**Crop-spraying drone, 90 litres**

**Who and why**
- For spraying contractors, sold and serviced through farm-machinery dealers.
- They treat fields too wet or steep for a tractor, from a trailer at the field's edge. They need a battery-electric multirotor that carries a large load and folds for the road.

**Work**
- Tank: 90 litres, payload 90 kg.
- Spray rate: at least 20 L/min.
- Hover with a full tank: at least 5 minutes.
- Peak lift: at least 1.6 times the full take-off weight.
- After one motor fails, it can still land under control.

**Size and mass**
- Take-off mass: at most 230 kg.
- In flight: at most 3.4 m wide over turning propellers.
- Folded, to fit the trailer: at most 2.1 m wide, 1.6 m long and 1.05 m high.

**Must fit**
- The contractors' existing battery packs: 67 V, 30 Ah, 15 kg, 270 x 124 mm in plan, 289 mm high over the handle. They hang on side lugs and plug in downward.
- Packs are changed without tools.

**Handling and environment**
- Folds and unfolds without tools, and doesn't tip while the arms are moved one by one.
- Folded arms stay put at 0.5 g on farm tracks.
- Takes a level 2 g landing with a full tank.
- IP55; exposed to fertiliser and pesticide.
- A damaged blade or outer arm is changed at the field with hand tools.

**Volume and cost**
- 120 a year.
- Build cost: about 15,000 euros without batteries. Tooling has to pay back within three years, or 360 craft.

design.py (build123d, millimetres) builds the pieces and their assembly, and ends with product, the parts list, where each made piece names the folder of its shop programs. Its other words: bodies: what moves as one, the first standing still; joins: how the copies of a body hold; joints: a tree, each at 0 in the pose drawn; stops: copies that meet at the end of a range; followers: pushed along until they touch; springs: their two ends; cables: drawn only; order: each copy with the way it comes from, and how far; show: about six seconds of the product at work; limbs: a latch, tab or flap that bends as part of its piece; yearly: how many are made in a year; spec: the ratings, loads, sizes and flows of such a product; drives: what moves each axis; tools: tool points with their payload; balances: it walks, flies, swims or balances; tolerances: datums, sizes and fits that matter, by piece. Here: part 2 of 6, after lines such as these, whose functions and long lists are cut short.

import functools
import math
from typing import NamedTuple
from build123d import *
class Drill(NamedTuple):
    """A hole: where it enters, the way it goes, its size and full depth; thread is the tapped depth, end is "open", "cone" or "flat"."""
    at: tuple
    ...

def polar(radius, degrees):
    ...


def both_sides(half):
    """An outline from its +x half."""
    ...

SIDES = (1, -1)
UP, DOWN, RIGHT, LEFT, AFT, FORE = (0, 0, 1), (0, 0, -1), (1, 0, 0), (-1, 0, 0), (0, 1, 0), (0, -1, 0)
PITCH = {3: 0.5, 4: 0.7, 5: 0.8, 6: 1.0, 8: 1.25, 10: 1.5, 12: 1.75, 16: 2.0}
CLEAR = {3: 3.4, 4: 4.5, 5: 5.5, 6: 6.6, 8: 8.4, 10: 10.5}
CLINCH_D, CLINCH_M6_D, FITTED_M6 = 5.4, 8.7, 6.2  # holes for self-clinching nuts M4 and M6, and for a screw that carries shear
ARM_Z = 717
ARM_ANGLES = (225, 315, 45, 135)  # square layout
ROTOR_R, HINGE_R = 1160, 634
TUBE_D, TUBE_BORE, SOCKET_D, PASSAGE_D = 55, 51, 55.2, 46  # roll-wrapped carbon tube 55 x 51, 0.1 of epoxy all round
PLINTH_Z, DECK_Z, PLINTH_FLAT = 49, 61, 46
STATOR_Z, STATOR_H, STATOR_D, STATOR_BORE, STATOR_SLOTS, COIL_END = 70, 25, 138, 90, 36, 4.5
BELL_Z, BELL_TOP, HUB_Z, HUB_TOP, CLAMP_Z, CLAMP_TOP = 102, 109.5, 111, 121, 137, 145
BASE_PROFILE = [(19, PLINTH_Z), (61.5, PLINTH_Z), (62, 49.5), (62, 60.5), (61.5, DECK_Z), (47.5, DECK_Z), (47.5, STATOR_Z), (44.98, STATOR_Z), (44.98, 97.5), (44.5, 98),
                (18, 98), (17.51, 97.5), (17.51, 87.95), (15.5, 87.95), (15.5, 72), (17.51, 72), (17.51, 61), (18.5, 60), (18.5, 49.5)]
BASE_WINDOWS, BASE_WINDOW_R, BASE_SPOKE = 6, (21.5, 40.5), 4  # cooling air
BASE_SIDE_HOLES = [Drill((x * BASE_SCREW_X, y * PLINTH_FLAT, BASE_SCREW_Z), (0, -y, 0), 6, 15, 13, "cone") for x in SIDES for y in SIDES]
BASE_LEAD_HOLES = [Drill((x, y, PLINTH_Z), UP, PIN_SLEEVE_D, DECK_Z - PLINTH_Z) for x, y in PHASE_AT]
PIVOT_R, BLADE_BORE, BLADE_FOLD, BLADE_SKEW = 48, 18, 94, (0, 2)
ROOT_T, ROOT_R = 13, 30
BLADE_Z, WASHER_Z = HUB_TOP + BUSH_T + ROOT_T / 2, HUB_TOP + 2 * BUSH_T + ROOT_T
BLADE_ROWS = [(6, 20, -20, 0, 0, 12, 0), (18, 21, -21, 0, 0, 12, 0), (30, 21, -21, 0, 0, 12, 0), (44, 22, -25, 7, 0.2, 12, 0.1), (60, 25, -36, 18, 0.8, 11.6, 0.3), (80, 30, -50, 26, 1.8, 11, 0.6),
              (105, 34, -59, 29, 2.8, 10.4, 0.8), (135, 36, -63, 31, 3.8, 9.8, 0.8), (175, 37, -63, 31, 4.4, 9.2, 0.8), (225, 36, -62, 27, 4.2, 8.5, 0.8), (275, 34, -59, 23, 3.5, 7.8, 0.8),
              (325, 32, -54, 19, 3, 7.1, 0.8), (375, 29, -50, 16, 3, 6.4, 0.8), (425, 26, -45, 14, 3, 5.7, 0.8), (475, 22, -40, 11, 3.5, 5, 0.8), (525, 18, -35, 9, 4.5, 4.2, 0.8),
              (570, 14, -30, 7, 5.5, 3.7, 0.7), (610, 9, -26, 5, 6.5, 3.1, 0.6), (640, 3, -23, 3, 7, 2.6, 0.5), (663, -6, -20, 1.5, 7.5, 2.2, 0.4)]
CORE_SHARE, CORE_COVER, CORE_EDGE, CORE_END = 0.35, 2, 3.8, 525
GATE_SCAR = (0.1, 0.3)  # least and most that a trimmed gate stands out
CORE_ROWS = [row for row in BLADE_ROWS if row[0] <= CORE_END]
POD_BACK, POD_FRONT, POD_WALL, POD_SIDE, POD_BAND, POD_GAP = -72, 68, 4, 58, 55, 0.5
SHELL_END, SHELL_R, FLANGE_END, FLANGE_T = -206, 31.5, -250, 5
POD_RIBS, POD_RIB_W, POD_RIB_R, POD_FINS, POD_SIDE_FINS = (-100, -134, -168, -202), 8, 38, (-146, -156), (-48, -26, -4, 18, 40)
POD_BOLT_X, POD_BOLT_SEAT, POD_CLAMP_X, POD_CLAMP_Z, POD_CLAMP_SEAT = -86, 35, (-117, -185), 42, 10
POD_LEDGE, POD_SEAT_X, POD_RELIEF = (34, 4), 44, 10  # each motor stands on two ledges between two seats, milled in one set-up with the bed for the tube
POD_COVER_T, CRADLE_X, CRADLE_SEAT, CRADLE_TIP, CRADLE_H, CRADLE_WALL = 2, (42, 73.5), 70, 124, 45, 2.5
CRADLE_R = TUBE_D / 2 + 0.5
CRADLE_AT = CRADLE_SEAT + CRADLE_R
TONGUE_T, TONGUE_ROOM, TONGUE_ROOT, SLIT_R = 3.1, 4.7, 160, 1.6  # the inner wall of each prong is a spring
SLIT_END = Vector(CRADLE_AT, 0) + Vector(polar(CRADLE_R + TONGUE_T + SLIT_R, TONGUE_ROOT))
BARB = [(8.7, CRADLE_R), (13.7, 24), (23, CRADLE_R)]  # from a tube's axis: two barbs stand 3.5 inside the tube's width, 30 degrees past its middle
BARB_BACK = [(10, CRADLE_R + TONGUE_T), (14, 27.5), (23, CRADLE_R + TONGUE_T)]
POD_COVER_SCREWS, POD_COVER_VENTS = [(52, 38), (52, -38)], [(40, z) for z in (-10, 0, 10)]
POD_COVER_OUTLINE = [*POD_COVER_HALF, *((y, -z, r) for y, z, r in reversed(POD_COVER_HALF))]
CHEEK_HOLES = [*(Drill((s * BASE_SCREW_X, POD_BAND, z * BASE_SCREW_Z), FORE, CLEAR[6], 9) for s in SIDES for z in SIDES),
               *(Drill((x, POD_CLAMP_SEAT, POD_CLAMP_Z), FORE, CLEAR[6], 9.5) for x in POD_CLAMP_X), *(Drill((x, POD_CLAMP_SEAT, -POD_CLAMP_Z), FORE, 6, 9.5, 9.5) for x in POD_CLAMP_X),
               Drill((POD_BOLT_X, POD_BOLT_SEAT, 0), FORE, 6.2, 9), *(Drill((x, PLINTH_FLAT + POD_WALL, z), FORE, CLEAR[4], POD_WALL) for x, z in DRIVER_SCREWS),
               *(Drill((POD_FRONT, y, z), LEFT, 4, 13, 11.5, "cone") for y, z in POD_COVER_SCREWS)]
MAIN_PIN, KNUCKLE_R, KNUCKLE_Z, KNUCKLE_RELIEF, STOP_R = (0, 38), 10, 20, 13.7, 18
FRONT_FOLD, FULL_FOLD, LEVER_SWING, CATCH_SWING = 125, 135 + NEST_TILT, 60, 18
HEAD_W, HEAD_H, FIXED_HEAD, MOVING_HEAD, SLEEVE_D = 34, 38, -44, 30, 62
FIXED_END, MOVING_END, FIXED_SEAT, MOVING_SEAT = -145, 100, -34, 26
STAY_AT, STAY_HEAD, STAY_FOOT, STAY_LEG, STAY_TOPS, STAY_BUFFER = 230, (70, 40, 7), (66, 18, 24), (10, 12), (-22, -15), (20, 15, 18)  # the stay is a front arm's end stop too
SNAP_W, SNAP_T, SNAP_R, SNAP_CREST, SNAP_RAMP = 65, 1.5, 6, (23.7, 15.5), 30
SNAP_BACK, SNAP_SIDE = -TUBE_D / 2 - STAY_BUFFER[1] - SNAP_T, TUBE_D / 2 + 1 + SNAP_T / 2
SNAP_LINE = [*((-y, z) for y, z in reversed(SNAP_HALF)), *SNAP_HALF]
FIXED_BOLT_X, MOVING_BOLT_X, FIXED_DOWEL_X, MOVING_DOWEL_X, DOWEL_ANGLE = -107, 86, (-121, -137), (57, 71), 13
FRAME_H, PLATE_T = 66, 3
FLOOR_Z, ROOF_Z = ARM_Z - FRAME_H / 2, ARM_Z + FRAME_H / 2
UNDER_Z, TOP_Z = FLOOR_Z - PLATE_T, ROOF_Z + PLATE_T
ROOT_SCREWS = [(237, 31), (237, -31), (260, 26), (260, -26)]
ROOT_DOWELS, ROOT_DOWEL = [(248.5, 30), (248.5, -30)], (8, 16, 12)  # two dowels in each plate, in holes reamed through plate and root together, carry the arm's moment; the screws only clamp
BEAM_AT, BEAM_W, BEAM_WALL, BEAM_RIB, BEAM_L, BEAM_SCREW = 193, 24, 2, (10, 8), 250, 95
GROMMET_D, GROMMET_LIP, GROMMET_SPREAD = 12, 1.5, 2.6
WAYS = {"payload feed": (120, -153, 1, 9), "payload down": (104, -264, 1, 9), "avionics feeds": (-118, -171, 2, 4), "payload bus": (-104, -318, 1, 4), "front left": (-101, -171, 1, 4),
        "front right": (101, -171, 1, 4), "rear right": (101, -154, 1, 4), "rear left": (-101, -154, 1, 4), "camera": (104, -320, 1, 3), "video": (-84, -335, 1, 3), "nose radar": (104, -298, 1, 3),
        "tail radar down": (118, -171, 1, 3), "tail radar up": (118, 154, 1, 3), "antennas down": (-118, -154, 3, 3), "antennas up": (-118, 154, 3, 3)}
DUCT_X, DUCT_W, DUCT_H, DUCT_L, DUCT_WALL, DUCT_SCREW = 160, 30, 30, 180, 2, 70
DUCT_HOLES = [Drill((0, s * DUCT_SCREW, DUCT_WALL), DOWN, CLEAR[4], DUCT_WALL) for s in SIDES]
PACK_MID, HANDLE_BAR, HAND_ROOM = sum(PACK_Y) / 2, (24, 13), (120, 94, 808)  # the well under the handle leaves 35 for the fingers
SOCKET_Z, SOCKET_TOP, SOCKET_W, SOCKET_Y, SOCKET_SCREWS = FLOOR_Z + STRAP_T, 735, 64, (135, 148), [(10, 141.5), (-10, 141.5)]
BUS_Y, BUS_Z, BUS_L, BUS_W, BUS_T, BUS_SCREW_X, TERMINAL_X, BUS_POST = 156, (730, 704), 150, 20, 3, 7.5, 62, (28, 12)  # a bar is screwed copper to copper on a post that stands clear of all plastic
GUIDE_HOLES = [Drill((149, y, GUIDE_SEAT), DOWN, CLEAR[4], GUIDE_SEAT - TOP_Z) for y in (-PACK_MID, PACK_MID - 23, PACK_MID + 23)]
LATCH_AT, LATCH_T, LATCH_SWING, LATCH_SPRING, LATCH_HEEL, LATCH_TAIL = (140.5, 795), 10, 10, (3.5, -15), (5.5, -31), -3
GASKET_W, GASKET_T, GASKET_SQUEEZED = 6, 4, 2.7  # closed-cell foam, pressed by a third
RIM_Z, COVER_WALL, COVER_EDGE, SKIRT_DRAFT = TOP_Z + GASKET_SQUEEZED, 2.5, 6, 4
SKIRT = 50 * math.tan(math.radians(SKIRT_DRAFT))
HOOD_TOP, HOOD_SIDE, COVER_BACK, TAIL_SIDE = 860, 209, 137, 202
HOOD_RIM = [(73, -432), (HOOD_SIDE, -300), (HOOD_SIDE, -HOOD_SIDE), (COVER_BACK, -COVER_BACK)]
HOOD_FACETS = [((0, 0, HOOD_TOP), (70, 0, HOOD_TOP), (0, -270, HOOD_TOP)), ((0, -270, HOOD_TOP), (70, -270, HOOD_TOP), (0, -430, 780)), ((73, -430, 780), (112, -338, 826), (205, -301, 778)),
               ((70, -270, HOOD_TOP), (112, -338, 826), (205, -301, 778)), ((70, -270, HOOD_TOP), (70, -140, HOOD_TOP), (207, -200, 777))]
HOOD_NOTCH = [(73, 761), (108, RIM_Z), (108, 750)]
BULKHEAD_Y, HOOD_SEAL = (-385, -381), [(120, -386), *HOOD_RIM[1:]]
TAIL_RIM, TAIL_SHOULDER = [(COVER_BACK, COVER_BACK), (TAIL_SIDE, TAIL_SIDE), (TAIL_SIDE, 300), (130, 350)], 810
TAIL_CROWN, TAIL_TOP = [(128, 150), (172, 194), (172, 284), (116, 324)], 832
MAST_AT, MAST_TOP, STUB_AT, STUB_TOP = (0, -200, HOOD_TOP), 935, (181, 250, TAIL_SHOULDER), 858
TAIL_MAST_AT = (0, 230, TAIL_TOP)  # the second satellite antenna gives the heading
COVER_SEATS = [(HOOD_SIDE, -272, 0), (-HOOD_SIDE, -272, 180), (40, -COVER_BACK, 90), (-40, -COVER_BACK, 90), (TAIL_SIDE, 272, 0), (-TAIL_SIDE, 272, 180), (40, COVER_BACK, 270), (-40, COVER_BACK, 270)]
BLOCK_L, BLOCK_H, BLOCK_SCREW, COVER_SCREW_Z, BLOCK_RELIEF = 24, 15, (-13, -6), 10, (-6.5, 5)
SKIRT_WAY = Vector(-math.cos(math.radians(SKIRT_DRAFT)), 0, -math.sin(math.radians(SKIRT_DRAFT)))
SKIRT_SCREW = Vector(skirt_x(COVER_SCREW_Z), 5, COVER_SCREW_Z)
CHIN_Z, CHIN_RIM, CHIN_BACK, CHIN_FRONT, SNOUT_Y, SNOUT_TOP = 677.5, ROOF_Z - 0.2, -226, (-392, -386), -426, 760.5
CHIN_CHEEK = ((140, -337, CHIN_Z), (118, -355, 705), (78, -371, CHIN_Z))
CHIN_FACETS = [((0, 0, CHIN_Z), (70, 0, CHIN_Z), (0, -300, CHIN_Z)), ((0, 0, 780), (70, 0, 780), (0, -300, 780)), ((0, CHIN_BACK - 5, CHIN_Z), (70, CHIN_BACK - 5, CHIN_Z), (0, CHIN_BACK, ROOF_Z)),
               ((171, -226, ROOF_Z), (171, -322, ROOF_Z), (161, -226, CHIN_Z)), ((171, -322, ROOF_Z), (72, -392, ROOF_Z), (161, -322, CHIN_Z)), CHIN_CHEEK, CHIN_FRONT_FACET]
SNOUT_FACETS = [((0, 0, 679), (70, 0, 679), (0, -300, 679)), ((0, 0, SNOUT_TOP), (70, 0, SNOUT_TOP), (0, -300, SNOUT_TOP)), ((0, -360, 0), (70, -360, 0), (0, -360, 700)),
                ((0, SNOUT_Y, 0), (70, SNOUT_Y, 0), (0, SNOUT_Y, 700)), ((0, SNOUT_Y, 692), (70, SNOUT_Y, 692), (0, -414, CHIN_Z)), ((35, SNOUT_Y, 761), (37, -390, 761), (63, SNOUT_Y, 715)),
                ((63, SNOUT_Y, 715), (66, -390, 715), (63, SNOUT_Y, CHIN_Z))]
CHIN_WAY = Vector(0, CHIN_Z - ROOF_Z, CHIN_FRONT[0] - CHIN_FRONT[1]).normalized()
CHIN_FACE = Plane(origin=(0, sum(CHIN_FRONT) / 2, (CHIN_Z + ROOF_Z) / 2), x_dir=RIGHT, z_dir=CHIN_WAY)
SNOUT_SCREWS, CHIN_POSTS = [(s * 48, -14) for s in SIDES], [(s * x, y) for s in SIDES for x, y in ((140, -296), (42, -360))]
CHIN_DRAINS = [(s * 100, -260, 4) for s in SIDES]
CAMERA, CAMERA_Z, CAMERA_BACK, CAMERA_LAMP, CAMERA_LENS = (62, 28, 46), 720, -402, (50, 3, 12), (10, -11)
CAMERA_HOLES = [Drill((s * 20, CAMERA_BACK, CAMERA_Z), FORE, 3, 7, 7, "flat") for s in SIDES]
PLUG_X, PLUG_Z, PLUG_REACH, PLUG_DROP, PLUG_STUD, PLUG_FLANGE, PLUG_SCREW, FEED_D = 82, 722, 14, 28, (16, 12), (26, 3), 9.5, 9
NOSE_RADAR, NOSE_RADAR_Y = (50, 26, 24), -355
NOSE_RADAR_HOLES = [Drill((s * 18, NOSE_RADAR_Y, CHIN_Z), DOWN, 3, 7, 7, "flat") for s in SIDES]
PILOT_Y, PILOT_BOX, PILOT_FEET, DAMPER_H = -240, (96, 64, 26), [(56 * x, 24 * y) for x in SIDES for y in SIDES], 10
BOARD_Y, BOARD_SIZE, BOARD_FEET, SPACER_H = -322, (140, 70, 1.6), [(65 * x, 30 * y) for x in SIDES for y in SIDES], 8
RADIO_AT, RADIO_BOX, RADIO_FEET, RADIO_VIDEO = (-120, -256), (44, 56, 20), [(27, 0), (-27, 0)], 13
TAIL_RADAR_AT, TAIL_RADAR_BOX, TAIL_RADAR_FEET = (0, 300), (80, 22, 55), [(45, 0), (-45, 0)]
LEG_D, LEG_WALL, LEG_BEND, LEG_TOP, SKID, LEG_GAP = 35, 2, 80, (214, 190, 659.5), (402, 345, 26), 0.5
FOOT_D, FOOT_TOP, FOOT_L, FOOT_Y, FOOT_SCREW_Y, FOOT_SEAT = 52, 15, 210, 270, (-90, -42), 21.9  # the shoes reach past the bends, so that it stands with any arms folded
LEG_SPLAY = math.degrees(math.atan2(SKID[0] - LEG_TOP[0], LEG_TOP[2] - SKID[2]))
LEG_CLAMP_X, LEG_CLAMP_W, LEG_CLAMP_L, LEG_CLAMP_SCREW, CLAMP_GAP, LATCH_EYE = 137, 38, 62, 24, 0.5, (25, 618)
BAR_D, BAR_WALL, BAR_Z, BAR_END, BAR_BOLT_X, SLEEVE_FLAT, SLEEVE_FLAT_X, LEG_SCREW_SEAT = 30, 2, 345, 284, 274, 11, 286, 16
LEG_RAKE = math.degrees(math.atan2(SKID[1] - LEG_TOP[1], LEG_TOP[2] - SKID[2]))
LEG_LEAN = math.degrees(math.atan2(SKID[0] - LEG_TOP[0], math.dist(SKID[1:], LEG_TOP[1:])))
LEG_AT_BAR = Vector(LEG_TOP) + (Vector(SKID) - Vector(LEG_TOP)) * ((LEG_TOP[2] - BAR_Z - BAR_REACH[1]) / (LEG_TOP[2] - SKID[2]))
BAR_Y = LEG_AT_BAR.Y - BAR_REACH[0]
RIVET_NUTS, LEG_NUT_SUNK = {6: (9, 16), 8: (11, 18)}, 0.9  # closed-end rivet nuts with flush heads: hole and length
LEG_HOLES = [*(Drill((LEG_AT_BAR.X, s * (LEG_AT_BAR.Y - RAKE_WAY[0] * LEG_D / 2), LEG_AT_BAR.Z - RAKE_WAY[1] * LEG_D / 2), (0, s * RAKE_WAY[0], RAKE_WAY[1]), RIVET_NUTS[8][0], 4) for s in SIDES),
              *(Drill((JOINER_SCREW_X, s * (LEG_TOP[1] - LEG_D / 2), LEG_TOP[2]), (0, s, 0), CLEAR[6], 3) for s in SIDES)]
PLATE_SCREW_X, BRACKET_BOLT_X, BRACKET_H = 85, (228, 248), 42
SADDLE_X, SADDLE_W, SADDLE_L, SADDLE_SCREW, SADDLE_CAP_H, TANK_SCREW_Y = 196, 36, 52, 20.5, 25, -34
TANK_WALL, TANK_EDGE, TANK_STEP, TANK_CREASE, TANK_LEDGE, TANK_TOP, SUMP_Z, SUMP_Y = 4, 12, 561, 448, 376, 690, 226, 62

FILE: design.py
TANK_BELLY = [((0, 0, TANK_STEP), (99, 0, TANK_STEP), (0, 99, TANK_STEP)), ((0, 0, TANK_LEDGE), (99, 0, TANK_LEDGE), (0, 99, TANK_LEDGE)),
              ((0, 335, TANK_STEP), (99, 335, TANK_STEP), (0, 380, TANK_CREASE)), ((0, 380, TANK_CREASE), (99, 380, TANK_CREASE), (0, 290, TANK_LEDGE)),
              ((218, 0, TANK_STEP), (218, 99, TANK_STEP), (251, 0, TANK_CREASE)), ((251, 0, TANK_CREASE), (251, 99, TANK_CREASE), (228, 0, TANK_LEDGE)),
              ((245, 380, TANK_CREASE), (185, 290, TANK_LEDGE), (228, 250, TANK_LEDGE))]
TANK_WING = [((0, 0, TANK_TOP), (99, 0, TANK_TOP), (0, 99, TANK_TOP)), ((301, 0, TANK_TOP), (301, 99, TANK_TOP), (162, 0, TANK_STEP)), ((482, 0, TANK_TOP), (482, 99, TANK_TOP), (486, 0, 519)),
             ((486, 0, 519), (486, 99, 519), (312, 0, 359)), ((312, 0, 359), (312, 99, 359), (63, 0, 232)), ((0, 0, 240), (99, 0, 240), (0, 99, 240)), ((-40, 0, 0), (-40, 99, 0), (-40, 0, 99)),
             ((162, 165, TANK_TOP), (162, 165, TANK_CREASE), (486, 120, TANK_CREASE)), ((162, 165, TANK_CREASE), (486, 120, TANK_CREASE), (63, 70, 232))]
TANK_SUMP = [((0, 0, SUMP_Z), (99, 0, SUMP_Z), (0, 99, SUMP_Z)), ((0, 0, 300), (99, 0, 300), (0, 99, 300)), ((78, 0, SUMP_Z), (78, 99, SUMP_Z), (82, 0, 300)), ((0, SUMP_Y, 0), (99, SUMP_Y, 0), (0, SUMP_Y, 99))]
PANEL_X, PANEL_Z, PANEL_SIZE, PANEL_DEPTH, TANK_BLEND = 105, 502, (154, 56), 3, 6
WING_CREASES, WING_CREASE = [((405, 665), (305, 572)), ((449, 591), (398, 548))], (5, 1.5)  # x and z of their ends; width and depth
NECK_X, NECK_D, NECK_TOP, NECK_BORE, NECK_PITCH = 395, 120, 714, 110, 6
OUTLET_X, OUTLET_D, SENSOR_AT, SENSOR_HEAD = 56, 16, (24, 30), 8
OUTLET_HOLE, FILTER_THREAD, FILTER_TOP = 20, (16, 1.5, -4, 8), 68  # a 50 mesh filter is screwed into each outlet from below; out, it drains the tank
BOSS_FLANGE, BOSS_T, BOSS_L, SADDLE_LIP = 22, 3, 15, 7  # blind spin-weld bosses, so that no screw passes the wall
TANK_BOSS_HOLES = [Drill((x * SADDLE_X, y * (BAR_Y + TANK_SCREW_Y), TANK_LEDGE), UP, OUTLET_D, TANK_WALL + 1) for y in (-1, 1) for x in SIDES]
TANK_PORT_HOLES = [*(Drill((s * OUTLET_X, 0, SUMP_Z), UP, OUTLET_HOLE, TANK_WALL + 1) for s in SIDES), Drill((*SENSOR_AT, SUMP_Z), UP, OUTLET_D, TANK_WALL + 1)]
SADDLE_H = TANK_LEDGE - BAR_Z
SADDLE_HOLES = [*(Drill((0, s * SADDLE_SCREW, CLAMP_GAP), UP, 5, 15, 12, "cone") for s in SIDES), Drill((0, TANK_SCREW_Y, SADDLE_H - BOSS_T - SADDLE_LIP), UP, CLEAR[6], SADDLE_LIP)]
SADDLE_CAP_HOLES = [Drill((0, s * SADDLE_SCREW, -10), UP, CLEAR[5], 10 - CLAMP_GAP) for s in SIDES]

# ---- Pumps and light, on a plate behind the front crossbar ----
PUMP_PLATE_Y = BAR_D / 2 - BAR_Y
PUMP_BACK = PUMP_PLATE_Y + PLATE_T
PUMP_PLATE = both_sides([(52, 225, 3), (52, 262, 3), (82, 262, 6), (82, 284, 3), (125, 284, 5), (125, 357, 5)])
PUMP_X, PUMP_W, PUMP_Z, PUMP_SCREWS = 28, 50, (203, 225, 281, 325), [(19, 231), (-19, 231), (19, 247), (-19, 247)]
METER_X, METER_Z, METER_SCREWS = 69, (264, 334), [(-6, 270), (6, 270)]
LIGHT, LIGHT_Z, LIGHT_SCREW_X, LEDS, LIGHT_CAP, LIGHT_CAP_SCREW, BEZEL_SCREWS = (270, 46, 49), 305, 110, 15, 11, 15, (-84, -28, 28, 84)
GROUND_RADAR, GROUND_RADAR_Z, GROUND_RADAR_SCREWS, RADAR_EAR = (54, 26, 14), 266, [(36, 275), (-36, 275)], 3.2  # its lead lies between the pumps
HUB_FACE, HUB_PLUG, HUB_SOCKET_X, HUB_SOCKET_Z = PUMP_BACK + 18, (10, 26, 6), (7.5, 22.5, 37.5, 52.5), (347, 362)  # snap-in plugs, with 55 of room before the tank
HUB_SOCKETS = [(s * x, HUB_FACE, z) for z in HUB_SOCKET_Z for x in HUB_SOCKET_X for s in SIDES if (s * x, z) != (HUB_SOCKET_X[2], HUB_SOCKET_Z[0])]
HUB_BACK = HUB_FACE + HUB_PLUG[1]
HOSE_D, HOSE_BORE, HOSE_Z, HOSE_BEND = 13, 9, 183.5, 19.5

# ---- Spray booms: y along the boom; atomizers along z ----
BOOM_AT, BOOM_ANGLE, BOOM_L, BOOM_BOLTS, HANGER_AT, CLIP_AT = (362, 200), 16, 300, (16, 285), (62, 232), 198  # distances along the boom
BOOM_HOLES = [Drill((0, BOOM_BOLTS[0], BAR_D / 2), DOWN, 5.2, BAR_D), *(Drill((BAR_D / 2, y, 0), LEFT, 5.2, BAR_D) for y in (BOOM_BOLTS[1], *HANGER_AT))]
HANGER_FACE, ATOMIZER_DROP, VALVE_ANGLE = both_sides([(25, -17, 2), (25, 8, 4), (15, 27, 4)]), 93, 20
HOSE_EYE, BOOM_EYE, SOCKET_H = (352, 385), (495, 40, 22), 50
HANGER_HOLES = [Drill((25, 0, 0), LEFT, 5.2, 50), Drill((0, 0, -ATOMIZER_DROP - 41), UP, 5, 17, 17)]
HOUSING_PROFILE = [(22.5, -20), (24.5, -20), (25, -19.5), (25, 16), (27, 16), (27, 70), (37.5, 70), (38, 70.5), (38, 84), (6, 84), (6, 93.5), (5.5, 94), (4.5, 94), (4.5, 92), (2.75, 92), (2.75, 70), (22, 70), (22, -19.5)]
LID_SCREWS, CHANNEL_D = [polar(32, 30 + 60 * k) for k in range(6)], 5
HOUSING_HOLES = [Drill((38, 0, 77), LEFT, 10, 11, 9, "cone", pitch=1), Drill((38, 0, 77), LEFT, CHANNEL_D, 29, end="cone"), Drill((11, 0, 84), DOWN, CHANNEL_D, 7, end="cone"), Drill((0, 27, 45), FORE, 4, 5.5, 5.5),
                 *(Drill((x, y, 70), UP, CLEAR[3], 14) for x, y in LID_SCREWS)]
LID_PROFILE = [(17.6, 84), (38, 84), (38, 89), (37, 90), (11, 90), (11, 96), (8.5, 96), (8.5, 87.5), (14.5, 87.5), (14.5, 85.15), (17.6, 85.15)]
LID_HOLES = [Drill((x, y, 84), UP, 3, 6, 6) for x, y in LID_SCREWS]
VALVE_PORT, VALVE_REACH, SPRAY_HOSE_D, PORT_DEPTH = 22, 20, 8, 12  # the hose passes the disc 9 clear
DISC_D, DISC_Z, DISC_GROOVES, DISC_GROOVE = 94, 94, 24, (3, 1)  # 9000 rpm at 6 L/min take 0.21 N m; 16000 rpm for fine mist at 3 L/min
DISC_PROFILE = [(18, DISC_Z), (DISC_D / 2, DISC_Z), (DISC_D / 2, 96.5), (20, 102), (8, 102), (8, 109.5), (7.5, 110), (2.51, 110), (2.51, 99), (14, 99)]
DISC_HOLES = [Drill((8, 0, 106), LEFT, 3, 6.5, 6.5)]  # the set screw stands in a closed notch of the shaft


# ---- Sketch and hole helpers ----
def outline(points, plane=Plane.XY):
    """A face from corners (x, y) or (x, y, radius)."""
    face = Face(Wire.make_polygon([p[:2] for p in points]))
    for x, y, radius in (p for p in points if len(p) > 2):
        face = face.fillet_2d(radius, [face.vertices().sort_by_distance((x, y, 0))[0]])
    return plane * face


def belt(rounds, plane=Plane.XY):
    """The face that a belt encloses on circles (x, y, radius), taken anticlockwise."""
    pairs = list(zip(rounds, [*rounds[1:], rounds[0]]))
    normals = [math.degrees(math.atan2(b[1] - a[1], b[0] - a[0]) - math.acos((a[2] - b[2]) / math.dist(a[:2], b[:2]))) for a, b in pairs]
    rim = lambda circle, angle: Vector(circle[:2]) + Vector(polar(circle[2], angle))
    edges = []
    for (a, b), before, angle in zip(pairs, [normals[-1], *normals], normals):
        if a[2]:
            edges.append(Edge.make_three_point_arc(rim(a, before), rim(a, before + (angle - before) % 360 / 2), rim(a, angle)))
        edges.append(Edge.make_line(rim(a, angle), rim(b, angle)))
    return plane * Face(Wire(edges))


def window(radii, count, spoke, corner):
    """One of count windows between two radii, centred on +x."""
    with BuildSketch() as sketch:
        Circle(radii[1])
        Circle(radii[0], mode=Mode.SUBTRACT)
        tip = spoke / 2 / math.sin(math.pi / count)
        x, y = polar(2 * radii[1], 180 / count)
        Polygon((tip, 0), (tip + x, -y), (tip + x, y), align=None, mode=Mode.INTERSECT)
        fillet(sketch.vertices(), corner)
    return sketch.sketch


def strip(line, thickness, radius, plane):
    """The edge of bent sheet, from the corners of its middle line and the inside radius."""
    with BuildSketch() as sketch:
        with BuildLine():
            FilletPolyline(*line, radius=radius + thickness / 2)
        trace(line_width=thickness)
    return plane * sketch.sketch


def turn(profile, axis=Axis.Z, mode=Mode.ADD):
    """Revolves corners (radius, height) about z or x."""
    revolve(outline(profile, Plane.XZ if axis == Axis.Z else Plane.YX), axis, mode=mode)


def block(low, high, corner=0, along=Axis.Z):
    """A box between two corners, its edges along one axis rounded."""
    low, high = [min(pair) for pair in zip(low, high)], [max(pair) for pair in zip(low, high)]
    box = Solid.make_box(*(b - a for a, b in zip(low, high)), Plane(tuple(low)))
    return box.fillet(corner, box.edges().filter_by(along)) if corner else box


def boss(at, along, d, length):
    return Solid.make_cylinder(d / 2, length, Plane(origin=at, z_dir=along))


def join(*solids):
    add(list(solids))


def cut(*solids):
    add(list(solids), mode=Mode.SUBTRACT)


def seat(at, along, lift=0):
    """Where a screw stands that enters at a point, going along a way; lift is what it clamps above that point."""
    return Plane(origin=Vector(at) - Vector(along) * lift, z_dir=-Vector(along)).location


def core_d(hole):
    """The size of the drill: for a thread, the tap drill."""
    return round(hole.d - (hole.pitch or PITCH[hole.d]), 2) if hole.thread else hole.d


def drill(holes):
    cutters = []
    for hole in holes:
        r, core = hole.d / 2, core_d(hole) / 2
        side = [(r + hole.lead_in, 0), (r, -hole.lead_in)] if hole.lead_in else [(r, 0)]
        side += [(r, -hole.thread), (core, -hole.thread), (core, -hole.depth)] if 0 < hole.thread < hole.depth else [(r, -hole.depth)]
        point = core * math.tan(math.radians(20)) * (hole.end == "cone")
        cutter = Solid.revolve(outline([(0, 0), *side, (0, -hole.depth - point)], Plane.XZ), 360, Axis.Z)
        cutters.append(seat(hole.at, hole.along) * cutter)
    cut(*cutters)


def moved(hole, place):
    """The same hole, carried to another place."""
    at = (place * Pos(hole.at)).position
    return hole._replace(at=tuple(at), along=tuple((place * Pos(Vector(hole.at) + Vector(hole.along))).position - at))


def faceted(facets, inside, edge, wall=0, mirrors=((1, 1), (-1, 1))):
    """A convex body round a point, bounded by facets and their mirror images, its edges rounded; with wall, the room in it."""
    planes = {}
    for corners in facets:
        for sx, sy in mirrors:
            a, b, c = (Vector(sx * x, sy * y, z) for x, y, z in corners)
            normal = (b - a).cross(c - a).normalized()
            normal *= math.copysign(1, normal.dot(a - Vector(inside)))
            planes[tuple(round(v, 4) + 0 for v in normal)] = Plane(origin=a - normal * wall, z_dir=normal)
    core = block(Vector(inside) - Vector(750, 750, 750), Vector(inside) + Vector(750, 750, 750))
    for plane in planes.values():
        core = core.split(plane, Keep.BOTTOM)
    return core.fillet(edge - wall, core.edges())


def skirt_facets(rim):
    """The drafted walls on a rim's +x half, and a floor well under the rim."""
    corners, facets = [(0, rim[0][1]), *rim, (0, rim[-1][1])], [((0, 0, RIM_Z - 30), (99, 0, RIM_Z - 30), (0, 99, RIM_Z - 30))]
    for a, b in zip(corners, corners[1:]):
        inward = Vector(a[1] - b[1], b[0] - a[0]).normalized() * SKIRT
        facets.append(((*a, RIM_Z), (*b, RIM_Z), (a[0] + inward.X, a[1] + inward.Y, RIM_Z + 50)))
    return facets


def level(z):
    return (0, 0, z), (99, 0, z), (0, 99, z)


# ---- Places ----
HERE, FLIP, ABOUT = Location(), Rot(180, 0, 0), Rot(0, 0, 180)
ARMS = [Pos(0, 0, ARM_Z) * Rot(0, 0, a) for a in ARM_ANGLES]
HINGE_WAYS = (FLIP, HERE, HERE, FLIP)  # the left hinges are the right ones turned over
HINGES = [arm * Pos(HINGE_R, 0, 0) * way for arm, way in zip(ARMS, HINGE_WAYS)]
STAY_FORK = Pos(*MAIN_PIN) * Rot(0, 0, FRONT_FOLD) * Pos(STAY_AT, -MAIN_PIN[1]) * Rot(0, 0, -90) * Plane.YZ.location
STAYS = [hinge * STAY_FORK for hinge in HINGES[:2]]
PODS = [arm * Pos(ROTOR_R, 0, 0) for arm in ARMS]
HARNESSES = [pod * way for pod, way in zip(PODS, HINGE_WAYS)]  # an outer arm's harness lies as its plug does
MOTORS = [pod * way for pod in PODS for way in (HERE, FLIP)]
HANDS = [1, -1, -1, 1, 1, -1, -1, 1]  # 1: anticlockwise from above
ROTORS = [motor * Rot(0, 0, 90 - hand * BLADE_SKEW[k % 2]) for k, (motor, hand) in enumerate(zip(MOTORS, HANDS))]
PIVOTS = [rotor * Rot(0, 0, a) * Pos(PIVOT_R, 0, BLADE_Z) * (FLIP if k % 2 else HERE) for k, rotor in enumerate(ROTORS) for a in (0, 180)]
BEAMS = [Pos(0, 0, ARM_Z) * Rot(0, 0, 90 * k) * Pos(0, -BEAM_AT, 0) for k in range(4)]
ENDS = [ABOUT, HERE]  # front, rear
BUS_BARS = [end * Pos(0, BUS_Y, z) * Rot(-90, 0, 0) for end in ENDS for z in BUS_Z]
LATCHES = [end * Pos(LATCH_AT[0], PACK_MID + LATCH_T / 2, LATCH_AT[1]) * Rot(90, 0, 0) for end in ENDS]
COVER_BLOCKS = [Pos(x, y, TOP_Z) * Rot(0, 0, a) for x, y, a in COVER_SEATS]
LEG_CLAMPS = [Pos(x * LEG_CLAMP_X, y * LEG_TOP[1], LEG_TOP[2]) * end for y, end in zip((-1, 1), ENDS) for x in SIDES]
FEET = [Pos(SKID[0], s * FOOT_Y, SKID[2]) * Rot(0, -LEG_SPLAY, 0) * way for s, way in zip(SIDES, (HERE, ABOUT))]
SKID_HOLES = [moved(Drill((0, y, -LEG_D / 2), UP, RIVET_NUTS[6][0], 4), foot) for foot in FEET for y in FOOT_SCREW_Y]
HOOP_HOLES = [*LEG_HOLES, *SKID_HOLES]
JOINERS = [end * Pos(0, LEG_TOP[1], LEG_TOP[2]) * Rot(0, 90, 0) * Rot(0, 0, -90) for end in ENDS]
BARS = [end * Pos(0, BAR_Y, BAR_Z) for end in ENDS]
BAR_SLEEVES = [bar * Rot(LEG_RAKE, 0, 0) * way for bar in BARS for way in (HERE, Rot(0, 180, 0))]
LEG_SEATS = [bar * Rot(LEG_RAKE, 0, 0) * Pos(s * LEG_AT_BAR.X, SLEEVE_FLAT, 0) * Rot(0, -s * LEG_LEAN, 0) for bar in BARS for s in SIDES]
SADDLES = [bar * Pos(s * SADDLE_X, 0, 0) for bar in BARS for s in SIDES]
BOOMS = [Pos(s * BOOM_AT[0], BOOM_AT[1], BAR_Z) * Rot(0, 0, -s * BOOM_ANGLE) for s in SIDES]
HANGERS = [boom * Pos(0, y, 0) for boom in BOOMS for y in HANGER_AT]
ATOMIZERS = [hanger * Pos(0, 0, -ATOMIZER_DROP) * Rot(-90, 0, 0) * Rot(0, 0, 180 + VALVE_ANGLE if k < 2 else -VALVE_ANGLE) for k, hanger in enumerate(HANGERS)]
PUMPS = [Pos(s * PUMP_X, PUMP_BACK + PUMP_W / 2, 0) for s in SIDES]
METERS = [Pos(s * METER_X, PUMP_BACK, 0) for s in SIDES]
HOSE_RUN = Vector(PUMP_X - OUTLET_X, PUMP_BACK + PUMP_W / 2)
HOSES = [Pos(s * OUTLET_X, 0, 0) * Rot(0, 0, math.degrees(math.atan2(HOSE_RUN.Y, s * HOSE_RUN.X))) for s in SIDES]


def each(parents, *places):
    return [parent * place for parent in parents for place in places]


def screws(holes, lift=0):
    return [seat(hole.at, hole.along, lift) for hole in holes]


def spots(places):
    return [(round(p.position.X, 2), round(p.position.Y, 2)) for p in places]


def plate_holes(points, d, tapped=False):
    return [Drill((x, y, PLATE_T), DOWN, d, PLATE_T, PLATE_T * tapped) for x, y in points]


DUCTS = [Pos(s * DUCT_X, 0, FLOOR_Z) for s in SIDES]
DAMPERS = [Pos(x, PILOT_Y + y, TOP_Z) for x, y in PILOT_FEET]
SPACERS = [Pos(x, BOARD_Y + y, TOP_Z) for x, y in BOARD_FEET]
UNIT_FEET = [*(Pos(*RADIO_AT, TOP_Z) * Pos(*p) for p in RADIO_FEET), *(Pos(*TAIL_RADAR_AT, TOP_Z) * Pos(*p) for p in TAIL_RADAR_FEET)]
TOP_CLINCHES, DUCT_CLINCHES = spots([*DAMPERS, *UNIT_FEET, *each(COVER_BLOCKS, Pos(*BLOCK_SCREW)), *each(ENDS, *screws(GUIDE_HOLES))]), spots(each(DUCTS, *screws(DUCT_HOLES)))
LEG_CLAMP_SCREWS = spots(each(LEG_CLAMPS, *(Pos(0, s * LEG_CLAMP_SCREW) for s in SIDES)))  # a key reaches them through the top plate
ROOT_PLATE_HOLES = [*plate_holes(spots(each(ARMS, *(Pos(*p) for p in ROOT_SCREWS))), FITTED_M6),
                    *(hole._replace(reamed=True) for hole in plate_holes(spots(each(ARMS, *(Pos(*p) for p in ROOT_DOWELS))), ROOT_DOWEL[0]))]
BEAM_SCREW_HOLES = plate_holes(spots(each(BEAMS, *(Pos(s * BEAM_SCREW, 0) for s in SIDES))), CLEAR[5])
BOTTOM_DRILLED = [*ROOT_PLATE_HOLES, *plate_holes(DUCT_CLINCHES, CLINCH_D)]
BOTTOM_HOLES = [*BOTTOM_DRILLED, *BEAM_SCREW_HOLES, *plate_holes(LEG_CLAMP_SCREWS, CLEAR[6]), *plate_holes(spots(each(ENDS, *(Pos(*p) for p in SOCKET_SCREWS))), CLEAR[5])]
TOP_DRILLED = [*ROOT_PLATE_HOLES, *plate_holes([*TOP_CLINCHES, *CHIN_POSTS], CLINCH_D), *plate_holes(spots(SPACERS), 3, True)]
TOP_HOLES = [*TOP_DRILLED, *BEAM_SCREW_HOLES, *plate_holes([*(way[:2] for way in WAYS.values()), *LEG_CLAMP_SCREWS], GROMMET_D)]
PUMP_PLATE_HOLES = [*plate_holes([(s * PLATE_SCREW_X, BAR_Z) for s in SIDES], CLEAR[6]), *plate_holes([(s * LIGHT_SCREW_X, LIGHT_Z) for s in SIDES], CLEAR[5]),
                    *plate_holes([(s * PUMP_X + x, z) for s in SIDES for x, z in PUMP_SCREWS], CLEAR[4]), *plate_holes([(s * METER_X + x, z) for s in SIDES for x, z in METER_SCREWS], CLEAR[4]),
                    *plate_holes(GROUND_RADAR_SCREWS, 3, True), *plate_holes([(0, GROUND_RADAR_Z)], 8)]
SKIRT_HOLES = [moved(Drill(tuple(SKIRT_SCREW), tuple(SKIRT_WAY), CLEAR[4], COVER_WALL + 0.5), place) for place in COVER_BLOCKS]
HOOD_HOLES = [*SKIRT_HOLES[:4], Drill(MAST_AT, DOWN, 12.5, COVER_WALL + 0.5)]
STUBS = [Pos(s * STUB_AT[0], *STUB_AT[1:]) for s in SIDES]
TAIL_HOLES = [*SKIRT_HOLES[4:], Drill(TAIL_MAST_AT, DOWN, 12.5, COVER_WALL + 0.5), *(Drill(tuple(stub.position), DOWN, 8.5, COVER_WALL + 0.5) for stub in STUBS)]
CHEEK_PLANE = Plane(Face(Wire.make_polygon(CHIN_CHEEK)))
CHEEK_WAY = CHEEK_PLANE.z_dir * math.copysign(1, CHEEK_PLANE.z_dir.X)
PLUG_AT = CHEEK_PLANE.intersect(Axis((PLUG_X, 0, PLUG_Z), AFT))
PLUGS = [Plane(origin=(s * PLUG_AT.X, PLUG_AT.Y, PLUG_AT.Z), z_dir=(s * CHEEK_WAY.X, CHEEK_WAY.Y, CHEEK_WAY.Z), x_dir=(-CHEEK_WAY.Y, s * CHEEK_WAY.X, 0)).location for s in SIDES]
SNOUT_HOLES = [Drill(tuple(CHIN_FACE.from_local_coords(p)), tuple(-CHIN_WAY), CLEAR[4], COVER_WALL + 0.5) for p in SNOUT_SCREWS]
CHIN_HOLES = [*SNOUT_HOLES, Drill(tuple(CHIN_FACE.from_local_coords((0, 6.5))), tuple(-CHIN_WAY), 12, COVER_WALL + 0.5), *(moved(Drill((0, 0, 0), DOWN, PLUG_STUD[0] + 0.5, COVER_WALL + 0.5), plug) for plug in PLUGS),
              *(Drill((x, y, CHIN_Z), UP, d, COVER_WALL + 0.5) for x, y, d in (*((*p, CLEAR[4]) for p in CHIN_POSTS), *((*h.at[:2], CLEAR[3]) for h in NOSE_RADAR_HOLES), (0, NOSE_RADAR_Y, 10), *CHIN_DRAINS))]


# ---- Covers, tank and blades ----
@functools.cache
def hood_body(wall=0):
    return faceted([*HOOD_FACETS, *skirt_facets(HOOD_RIM)], (0, -250, 780), COVER_EDGE, wall)


def make_hood():
    with BuildPart() as hood:
        add(hood_body())
        add(hood_body(COVER_WALL), mode=Mode.SUBTRACT)
        split(bisect_by=Plane.XY.offset(RIM_Z))
        extrude(outline(both_sides(HOOD_NOTCH), Plane.XZ.offset(380)), 60, dir=FORE, mode=Mode.SUBTRACT)
        drill(HOOD_HOLES)
    return hood.part


def make_hood_bulkhead():
    """Bonded into the hood behind the notch for the snout, so that the rim bears on the gasket all round."""
    with BuildPart() as bulkhead:
        add(hood_body(COVER_WALL + 0.1))
        add(block((-HOOD_SIDE, BULKHEAD_Y[0], RIM_Z), (HOOD_SIDE, BULKHEAD_Y[1], HOOD_TOP)), mode=Mode.INTERSECT)
    return bulkhead.part


@functools.cache
def tail_body(wall=0):
    shoulders = faceted([level(TAIL_SHOULDER), *skirt_facets(TAIL_RIM)], (0, 250, 780), COVER_EDGE, wall)
    return shoulders + faceted([level(TAIL_TOP), *skirt_facets(TAIL_CROWN)], (0, 250, 780), COVER_EDGE, wall)


def make_tail_cover():
    with BuildPart() as tail:
        add(tail_body())
        add(tail_body(COVER_WALL), mode=Mode.SUBTRACT)
        split(bisect_by=Plane.XY.offset(RIM_Z))
        drill(TAIL_HOLES)
    return tail.part


def gasket_face(rim):
    with BuildSketch() as sketch:
        add(outline(both_sides([(*p, 10) for p in rim])))
        offset(amount=-GASKET_W, mode=Mode.SUBTRACT)
    return sketch.sketch


def make_hood_gasket():
    with BuildPart() as gasket:
        extrude(gasket_face(HOOD_SEAL), GASKET_T, dir=UP)
    return gasket.part


def make_tail_gasket():
    with BuildPart() as gasket:
        extrude(gasket_face(TAIL_RIM), GASKET_T, dir=UP)
    return gasket.part


@functools.cache
def chin_body(wall=0):
    return faceted(CHIN_FACETS, (0, -300, 720), COVER_EDGE, wall)


def make_chin():
    with BuildPart() as chin:
        add(chin_body())
        cut(chin_body(COVER_WALL))
        split(bisect_by=Plane.XY.offset(CHIN_RIM), keep=Keep.BOTTOM)
        drill(CHIN_HOLES)
    return chin.part


def make_snout():
    width, _, height = CAMERA
    pocket = lambda gap, front, back, r: block((-width / 2 - gap, front, CAMERA_Z - height / 2 - gap), (width / 2 + gap, back, CAMERA_Z + height / 2 + gap), r, Axis.Y)
    with BuildPart() as snout:
        add(faceted(SNOUT_FACETS, (0, -400, 720), 4))
        cut(faceted(SNOUT_FACETS, (0, -400, 720), 4, 2))
        join(pocket(2.3, SNOUT_Y + 1, CAMERA_BACK + 2.5, 9), *(boss((hole.at[0], SNOUT_Y + 1, hole.at[2]), AFT, 11, 45) for hole in SNOUT_HOLES))
        split(bisect_by=CHIN_FACE)
        cut(pocket(0.3, SNOUT_Y - 1, CAMERA_BACK, 7))
        drill([*(Drill(hole.at, AFT, CLEAR[3], 3) for hole in CAMERA_HOLES), Drill((0, CAMERA_BACK, CAMERA_Z), AFT, 12, 3), *(Drill(hole.at, tuple(CHIN_WAY), 3.3, 14) for hole in SNOUT_HOLES)])
    return snout.part


def wing_creases(sx, sy, wall):
    """The beads that stiffen a wing's flat face."""
    (x0, y0, _), _, (x1, y1, _) = TANK_WING[8]
    width, depth = WING_CREASE
    r, out = (width ** 2 / 4 + depth ** 2) / (2 * depth), Vector(sx * (y0 - y1), sy * (x1 - x0)).normalized()
    beads = []
    for ends in WING_CREASES:
        a, b = (Vector(sx * x, sy * (y0 + (y1 - y0) * (x - x0) / (x1 - x0)), z) + out * (r - depth) for x, z in ends)
        half = belt([(0, 0, r + wall), (0, (b - a).length, r + wall)], Plane.XZ).split(Plane.YZ)
        beads.append(Plane(origin=a, x_dir=out, z_dir=b - a).location * Solid.revolve(half, 360, Axis.Z))
    return beads


@functools.cache
def tank_body(wall=0):
    """The tank's outside, or with wall the room in it."""
    quarters = ((1, 1), (-1, 1), (1, -1), (-1, -1))
    brow, crease = Vector(0, *TANK_BELLY[2][0][1:]), Vector(0, *TANK_BELLY[2][2][1:])
    panel = crease + (brow - crease) * ((PANEL_Z - crease.Z) / (brow.Z - crease.Z))
    slope = (0, brow.Z - crease.Z, crease.Y - brow.Y)
    panels = [Plane(origin=(s * PANEL_X, end * panel.Y, panel.Z), x_dir=RIGHT, z_dir=(0, end * slope[1], slope[2])) for s in SIDES for end in SIDES]
    rim = lambda grow: [(x * (PANEL_SIZE[0] / 2 + grow), y * (PANEL_SIZE[1] / 2 + grow), 18 + grow) for x, y in ((1, 1), (-1, 1), (-1, -1), (1, -1))]
    recesses = [Solid.make_loft([outline(rim(2 * z + wall / 4), face.offset(z - wall)).outer_wire() for z in (-PANEL_DEPTH, 1)], ruled=True) for face in panels]
    recesses += [crease for sx, sy in quarters for crease in wing_creases(sx, sy, wall)]
    wings = [faceted(TANK_WING, (s * 330, 0, 520), TANK_EDGE, wall, ((s, 1), (s, -1))).split(Plane.YZ, keep) for s, keep in zip(SIDES, (Keep.TOP, Keep.BOTTOM))]
    with BuildPart(mode=Mode.PRIVATE) as tank:
        join(*wings)
        for body in (faceted(TANK_BELLY, (0, 0, 480), TANK_EDGE, wall, quarters), faceted(TANK_SUMP, (0, 0, 260), TANK_EDGE, wall, quarters)):
            before = tank.part
            join(body)
            fillet(new_edges(before, body, combined=tank.part), TANK_BLEND + wall)
        cut(*recesses)
    return tank.part


def make_tank():
    with BuildPart() as tank:
        add(tank_body())
        add(tank_body(TANK_WALL), mode=Mode.SUBTRACT)
        drill([*TANK_BOSS_HOLES, *TANK_PORT_HOLES, *(Drill((s * NECK_X, 0, TANK_TOP), DOWN, NECK_BORE, TANK_WALL + 1) for s in SIDES)])
    return tank.part


def blade_curves(row, hand, hang, core=False):
    """The upper and the lower curve of a section or of its core, from the leading to the trailing edge. hand: 1 turns anticlockwise; hang: 1 on top, -1 under the pod."""
    x, lead, trail, fall, sag, thickness, taper = row
    depth = lambda f: 2 * thickness * math.sqrt(f * (1 - f)) * (1 - taper * f) / (1 - 0.42 * taper)
    nose = CORE_COVER / (lead - trail) if core else 0
    tail = min(1 - nose, max(n / 100 for n in range(100) if depth(n / 100) > CORE_EDGE)) if core else 1
    curves = []
    for side in SIDES:
        points = []
        for k in range(11):
            f = nose + (tail - nose) * (1 - math.cos(math.pi * k / 10)) / 2
            half = (CORE_SHARE * thickness * math.sin(math.pi * k / 10) if core else depth(f)) / 2
            camber = 0.03 * taper * (lead - trail) * (4 * f * (1 - f) - 0.5)
            points.append(Vector(x, hand * (lead + (trail - lead) * f), fall * (0.5 - f) + camber - hang * sag + side * half))
        curves.append(Edge.make_spline(points, parameters=list(range(11))))
    return curves

BLADE_ROOT, CORE_ROOT = ([(0, -t / 2), (r - t / 30, -t / 2), (r, 0), (r - t / 30, t / 2), (0, t / 2)] for r, t in ((ROOT_R, ROOT_T), (ROOT_R - CORE_COVER, 4.4)))
BLADE_HOLES = [Drill((0, 0, ROOT_T / 2), DOWN, BLADE_BORE, ROOT_T, reamed=True)]


def gate_land(hand, hang, core=False, reach=GATE_SCAR[0]):
    """The flat on the leading edge of the widest section, where the gate is trimmed."""
    edge, deep = blade_curves(max(BLADE_ROWS, key=lambda row: row[1]), hand, hang, core)[0] @ 0, 0.7 if core else 0.9
    return block(edge - Vector(4, hand, deep), edge + Vector(4, reach * hand, deep))


def core_blank(hand, hang, scar):
    with BuildPart() as core:
        join(Solid.make_loft([Wire(blade_curves(row, hand, hang, True)) for row in CORE_ROWS]), gate_land(hand, hang, True, scar))
        turn(CORE_ROOT)
    return core.part


def blade_core(hand, hang):
    with BuildPart() as core:
        add(core_blank(hand, hang, GATE_SCAR[0]))
        drill(BLADE_HOLES)
    return core.part


def blade(hand, hang):
    with BuildPart() as part:
        join(Solid.make_loft([Wire(blade_curves(row, hand, hang)) for row in BLADE_ROWS]), gate_land(hand, hang))
        turn(BLADE_ROOT)
        add(core_blank(hand, hang, GATE_SCAR[1]), mode=Mode.SUBTRACT)
        drill(BLADE_HOLES)
    return part.part


def make_upper_ccw_blade():
    return blade(1, 1)


def make_upper_cw_blade():
    return blade(-1, 1)


def make_lower_ccw_blade():
    return blade(1, -1)


def make_lower_cw_blade():
    return blade(-1, -1)


def make_upper_ccw_core():
    return blade_core(1, 1)


def make_upper_cw_core():
    return blade_core(-1, 1)


def make_lower_ccw_core():
    return blade_core(1, -1)


def make_lower_cw_core():
    return blade_core(-1, -1)


# ---- Motor pod ----
def cheek_body():
    """The cheek's outside, before it is hollowed and drilled."""
    wall = PLINTH_FLAT + POD_WALL
    band = lambda x, d, width: boss((x, 0, 0), RIGHT, d, width).split(Plane.XZ.offset(-POD_GAP), Keep.BOTTOM)
    gusset = lambda x, width, tip: Solid.extrude(outline([(POD_GAP, -tip), (8, -tip), (29, -33), (29, 33), (8, tip), (POD_GAP, tip)], Plane.YZ.offset(x - width / 2)), (width, 0, 0))
    flange = [(POD_BACK, DECK_Z), (FLANGE_END, DECK_Z, 4), (FLANGE_END, SHELL_R, 4), (SHELL_END, SHELL_R)]
    with BuildPart(mode=Mode.PRIVATE) as cheek:
        side = [(POD_GAP, DECK_Z), (POD_BAND, DECK_Z), (POD_BAND, PLINTH_Z), (wall, PLINTH_Z), (wall, 24), (POD_SIDE, 24), (POD_SIDE, 20), (wall, 20)]
        extrude(outline([*side, *((y, -z) for y, z in reversed(side))], Plane.YZ.offset(POD_BACK)), POD_FRONT - POD_BACK, dir=RIGHT)
        join(*(block((x - 2, wall, -PLINTH_Z), (x + 2, POD_SIDE, PLINTH_Z)) for x in (POD_BACK + 2, *POD_SIDE_FINS, POD_FRONT - 2)),  # cooling fins over the controller
             *(block((POD_FRONT - 16, wall, z - 4.5), (POD_FRONT, POD_SIDE, z + 4.5)) for y, z in POD_COVER_SCREWS))
        extrude(outline([*flange, *((x, -z, *r) for x, z, *r in reversed(flange))], Plane.XZ.offset(-POD_GAP)), FLANGE_T - POD_GAP, dir=AFT)
        join(band(SHELL_END, 2 * SHELL_R, POD_BACK - SHELL_END),
             *(band(x - POD_RIB_W / 2, 2 * POD_RIB_R, POD_RIB_W) for x in POD_RIBS), *(gusset(x, 5, 66) for x in POD_RIBS), *(gusset(x, 3, 60) for x in POD_FINS),
             *(boss((x, POD_GAP, s * POD_CLAMP_Z), AFT, 14, POD_CLAMP_SEAT - POD_GAP) for x in POD_CLAMP_X for s in SIDES), boss((POD_BOLT_X, POD_GAP, 0), AFT, 14, POD_BOLT_SEAT - POD_GAP))
    return cheek.part


def cheek_rooms(stock=0):
    """What the motor bases, the controller and the tube take of the cheek; stock is what the casting leaves to the mill."""
    plan = [(POD_BACK + POD_WALL, -10), (POD_FRONT + 10, -10), (POD_FRONT + 10, PLINTH_FLAT), (POD_BACK + POD_WALL, PLINTH_FLAT, 5)]
    with BuildPart(mode=Mode.PRIVATE) as room:
        extrude(outline(plan), DECK_Z + 10, both=True)
        for s in SIDES:
            cut(block((-POD_LEDGE[0], PLINTH_FLAT - POD_LEDGE[1], s * (PLINTH_Z - POD_LEDGE[1])), (POD_LEDGE[0], PLINTH_FLAT, s * (PLINTH_Z + stock))))
            if stock:
                cut(block((-POD_SEAT_X, PLINTH_FLAT - stock, s * PLINTH_Z), (POD_SEAT_X, PLINTH_FLAT, s * DECK_Z)))
            lead_in = [(PLINTH_FLAT - 1, s * (DECK_Z - 2)), (PLINTH_FLAT + 1, s * DECK_Z), (PLINTH_FLAT - 1, s * DECK_Z)]
            extrude(outline(lead_in, Plane.YZ), POD_SEAT_X, both=True)
    return [room.part, boss((FLANGE_END - 10, 0, 0), RIGHT, TUBE_D - 2 * stock, POD_BACK - FLANGE_END + 10), boss((POD_BACK, 0, 0), LEFT, TUBE_D + 1, POD_RELIEF), boss((POD_BACK, 0, 0), RIGHT, TUBE_BORE, POD_WALL + 1)]


def make_pod_cheek():
    with BuildPart() as cheek:
        add(cheek_body())
        cut(*cheek_rooms())
        drill(CHEEK_HOLES)
    return cheek.part


def make_pod_cover():
    with BuildPart() as cover:
        extrude(outline(POD_COVER_OUTLINE), POD_COVER_T, dir=UP)
        drill([*(Drill((s * y, z, 0), UP, CLEAR[4], POD_COVER_T) for s in SIDES for y, z in POD_COVER_SCREWS), *(Drill((y, z, 0), UP, 3, POD_COVER_T) for y, z in POD_COVER_VENTS)])
    return cover.part


def cradle_face():
    """The fork as it lies on the mould's parting; a slit behind each tongue lets it spring."""
    back, slit = CRADLE_R + TONGUE_T, CRADLE_R + TONGUE_T + TONGUE_ROOM
    at = lambda radius, degrees: Vector(CRADLE_AT, 0) + Vector(polar(radius, degrees))
    with BuildSketch() as face:
        with BuildLine():
            Polyline((POD_SIDE, 0), (POD_SIDE, CRADLE_H), (CRADLE_TIP, CRADLE_H), (CRADLE_TIP, slit), (SLIT_END.X - SLIT_R, slit), SLIT_END - Vector(SLIT_R, 0))
            ThreePointArc(SLIT_END - Vector(SLIT_R, 0), SLIT_END - Vector(0, SLIT_R), at(back, TONGUE_ROOT))
            RadiusArc(at(back, TONGUE_ROOT), at(back, 90), back)
            Polyline(at(back, 90), *((CRADLE_AT + x, y) for x, y in (*BARB_BACK, *reversed(BARB))), at(CRADLE_R, 90))
            RadiusArc(at(CRADLE_R, 90), at(CRADLE_R, 180), -CRADLE_R)
            Line(at(CRADLE_R, 180), (POD_SIDE, 0))
        make_face()
        mirror(about=Plane.XZ)
        fillet([v for v in face.vertices() if math.dist((v.X, abs(v.Y)), (CRADLE_TIP, CRADLE_H)) < 0.01], 4)
        fillet([v for v in face.vertices() if math.dist((v.X, abs(v.Y)), (SLIT_END.X - SLIT_R, slit)) < 0.01], 8)
    return face.face()


def cradle_solids():
    """The cradle's outside and its pockets, drafted from the open face at z = 0; x points away from the pod."""
    depth, wall, slit = CRADLE_X[1] - CRADLE_X[0], CRADLE_WALL, CRADLE_R + TONGUE_T + TONGUE_ROOM
    with BuildSketch() as pockets:
        add(outline([(POD_SIDE + wall, 1.1), (CRADLE_TIP - wall, 1.1), (CRADLE_TIP - wall, CRADLE_H - wall), (POD_SIDE + wall, CRADLE_H - wall)]))
        spine, fork = SLIT_END.X - SLIT_R - wall, SLIT_END.Y - SLIT_R - wall
        add([belt([(CRADLE_AT, 0, CRADLE_R + wall), (2 * CRADLE_TIP, 0, CRADLE_R + wall)]), outline([(spine, fork, 3), (CRADLE_TIP, fork), (CRADLE_TIP, slit + wall), (spine, slit + wall, 8 + wall)])], mode=Mode.SUBTRACT)
        with Locations((82, 0), (102, 0)):
            Rectangle(2.2, 2 * CRADLE_H, mode=Mode.SUBTRACT)
        mirror(about=Plane.XZ)
    ears = [outline([(POD_SIDE + 1, z - 6), (POD_SIDE + 1, z + 6), (y - 6, z + 6, 5), (y - 6, z - 6, 5)]) for y, z in POD_COVER_SCREWS]
    body = Solid.extrude_taper(cradle_face(), (0, 0, -depth), 0.6).fuse(*(Solid.extrude_taper(ear, (0, 0, POD_FRONT + POD_COVER_T - CRADLE_X[1]), 2) for ear in ears))
    return body, [Solid.extrude_taper(pocket, (0, 0, wall - depth), 0.6) for pocket in pockets.faces()]


def make_arm_cradle():
    """The pod's bumper, and a fork that snaps over the other rear arm's tube."""
    body, pockets = cradle_solids()
    with BuildPart() as cradle:
        add(body)
        cut(*pockets)
        drill([Drill((y, z, 0), DOWN, CLEAR[4], 4) for y, z in POD_COVER_SCREWS])
    return cradle.part


def make_arm_stay():
    """Two legs on a foot, clamped under the cross bolt of a front hinge; the clip lies between the lips of its head."""
    (length, pad, height), (width, tall, thick), seat = STAY_FOOT, STAY_HEAD, SLEEVE_D / 2 + STAY_FOOT[1]
    tops = [(STAY_FORK * Pos(x, 0, SNAP_BACK - thick / 2)).position for x in STAY_TOPS]
    with BuildPart() as stay:
        join(block((FIXED_BOLT_X - length / 2, 26, -height / 2), (FIXED_BOLT_X + length / 2, seat, height / 2), 4, Axis.Y),
             STAY_FORK * block((-width / 2, -tall / 2, SNAP_BACK - thick), (width / 2, tall / 2, SNAP_BACK + SNAP_T), 4))
        extrude([belt([(FIXED_BOLT_X + s * (length - STAY_LEG[0]) / 2, seat - pad / 2, STAY_LEG[0] / 2), (top.X, top.Y, STAY_LEG[0] / 2)]) for s, top in zip(SIDES, tops)], STAY_LEG[1] / 2, both=True)
        cut(boss((0, 0, 0), LEFT, SLEEVE_D, -FIXED_END), STAY_FORK * block((-SNAP_W / 2 - 0.3, -tall, SNAP_BACK), (SNAP_W / 2 + 0.3, tall, 0)))
        drill([Drill((FIXED_BOLT_X, seat, 0), FORE, CLEAR[6], pad + 1), moved(Drill((0, 0, SNAP_BACK), DOWN, CLEAR[6], thick), STAY_FORK)])
    return stay.part


def make_stay_clip():
    with BuildPart() as clip:
        extrude(strip(SNAP_LINE, SNAP_T, SNAP_R, Plane.YZ), SNAP_W / 2, both=True)
        drill([Drill((0, 0, SNAP_BACK), UP, CLEAR[6], SNAP_T)])
    return clip.part


def make_stay_buffer():
    d, height, stud_length = STAY_BUFFER
    return unit([boss((0, 0, 0), UP, d, height), boss((0, 0, 0), DOWN, 6, stud_length)])


def turned(profile, holes=(), axis=Axis.Z):
    with BuildPart() as part:
        turn(profile, axis)
        if holes:
            drill(holes)
    return part.part


# ---- Motor and hub ----
def base_windows():
    return [Rot(0, 0, 360 / BASE_WINDOWS * (k + 0.5)) * window(BASE_WINDOW_R, BASE_WINDOWS, BASE_SPOKE, 5.5).face() for k in range(BASE_WINDOWS)]


def make_motor_base():
    with BuildPart() as base:
        turn(BASE_PROFILE)
        extrude(base_windows(), BELL_Z, both=True, mode=Mode.SUBTRACT)
        cut(*(block((-70, s * PLINTH_FLAT, PLINTH_Z), (70, s * 70, STATOR_Z)) for s in SIDES))
        drill([*BASE_SIDE_HOLES, *BASE_LEAD_HOLES])
    return base.part
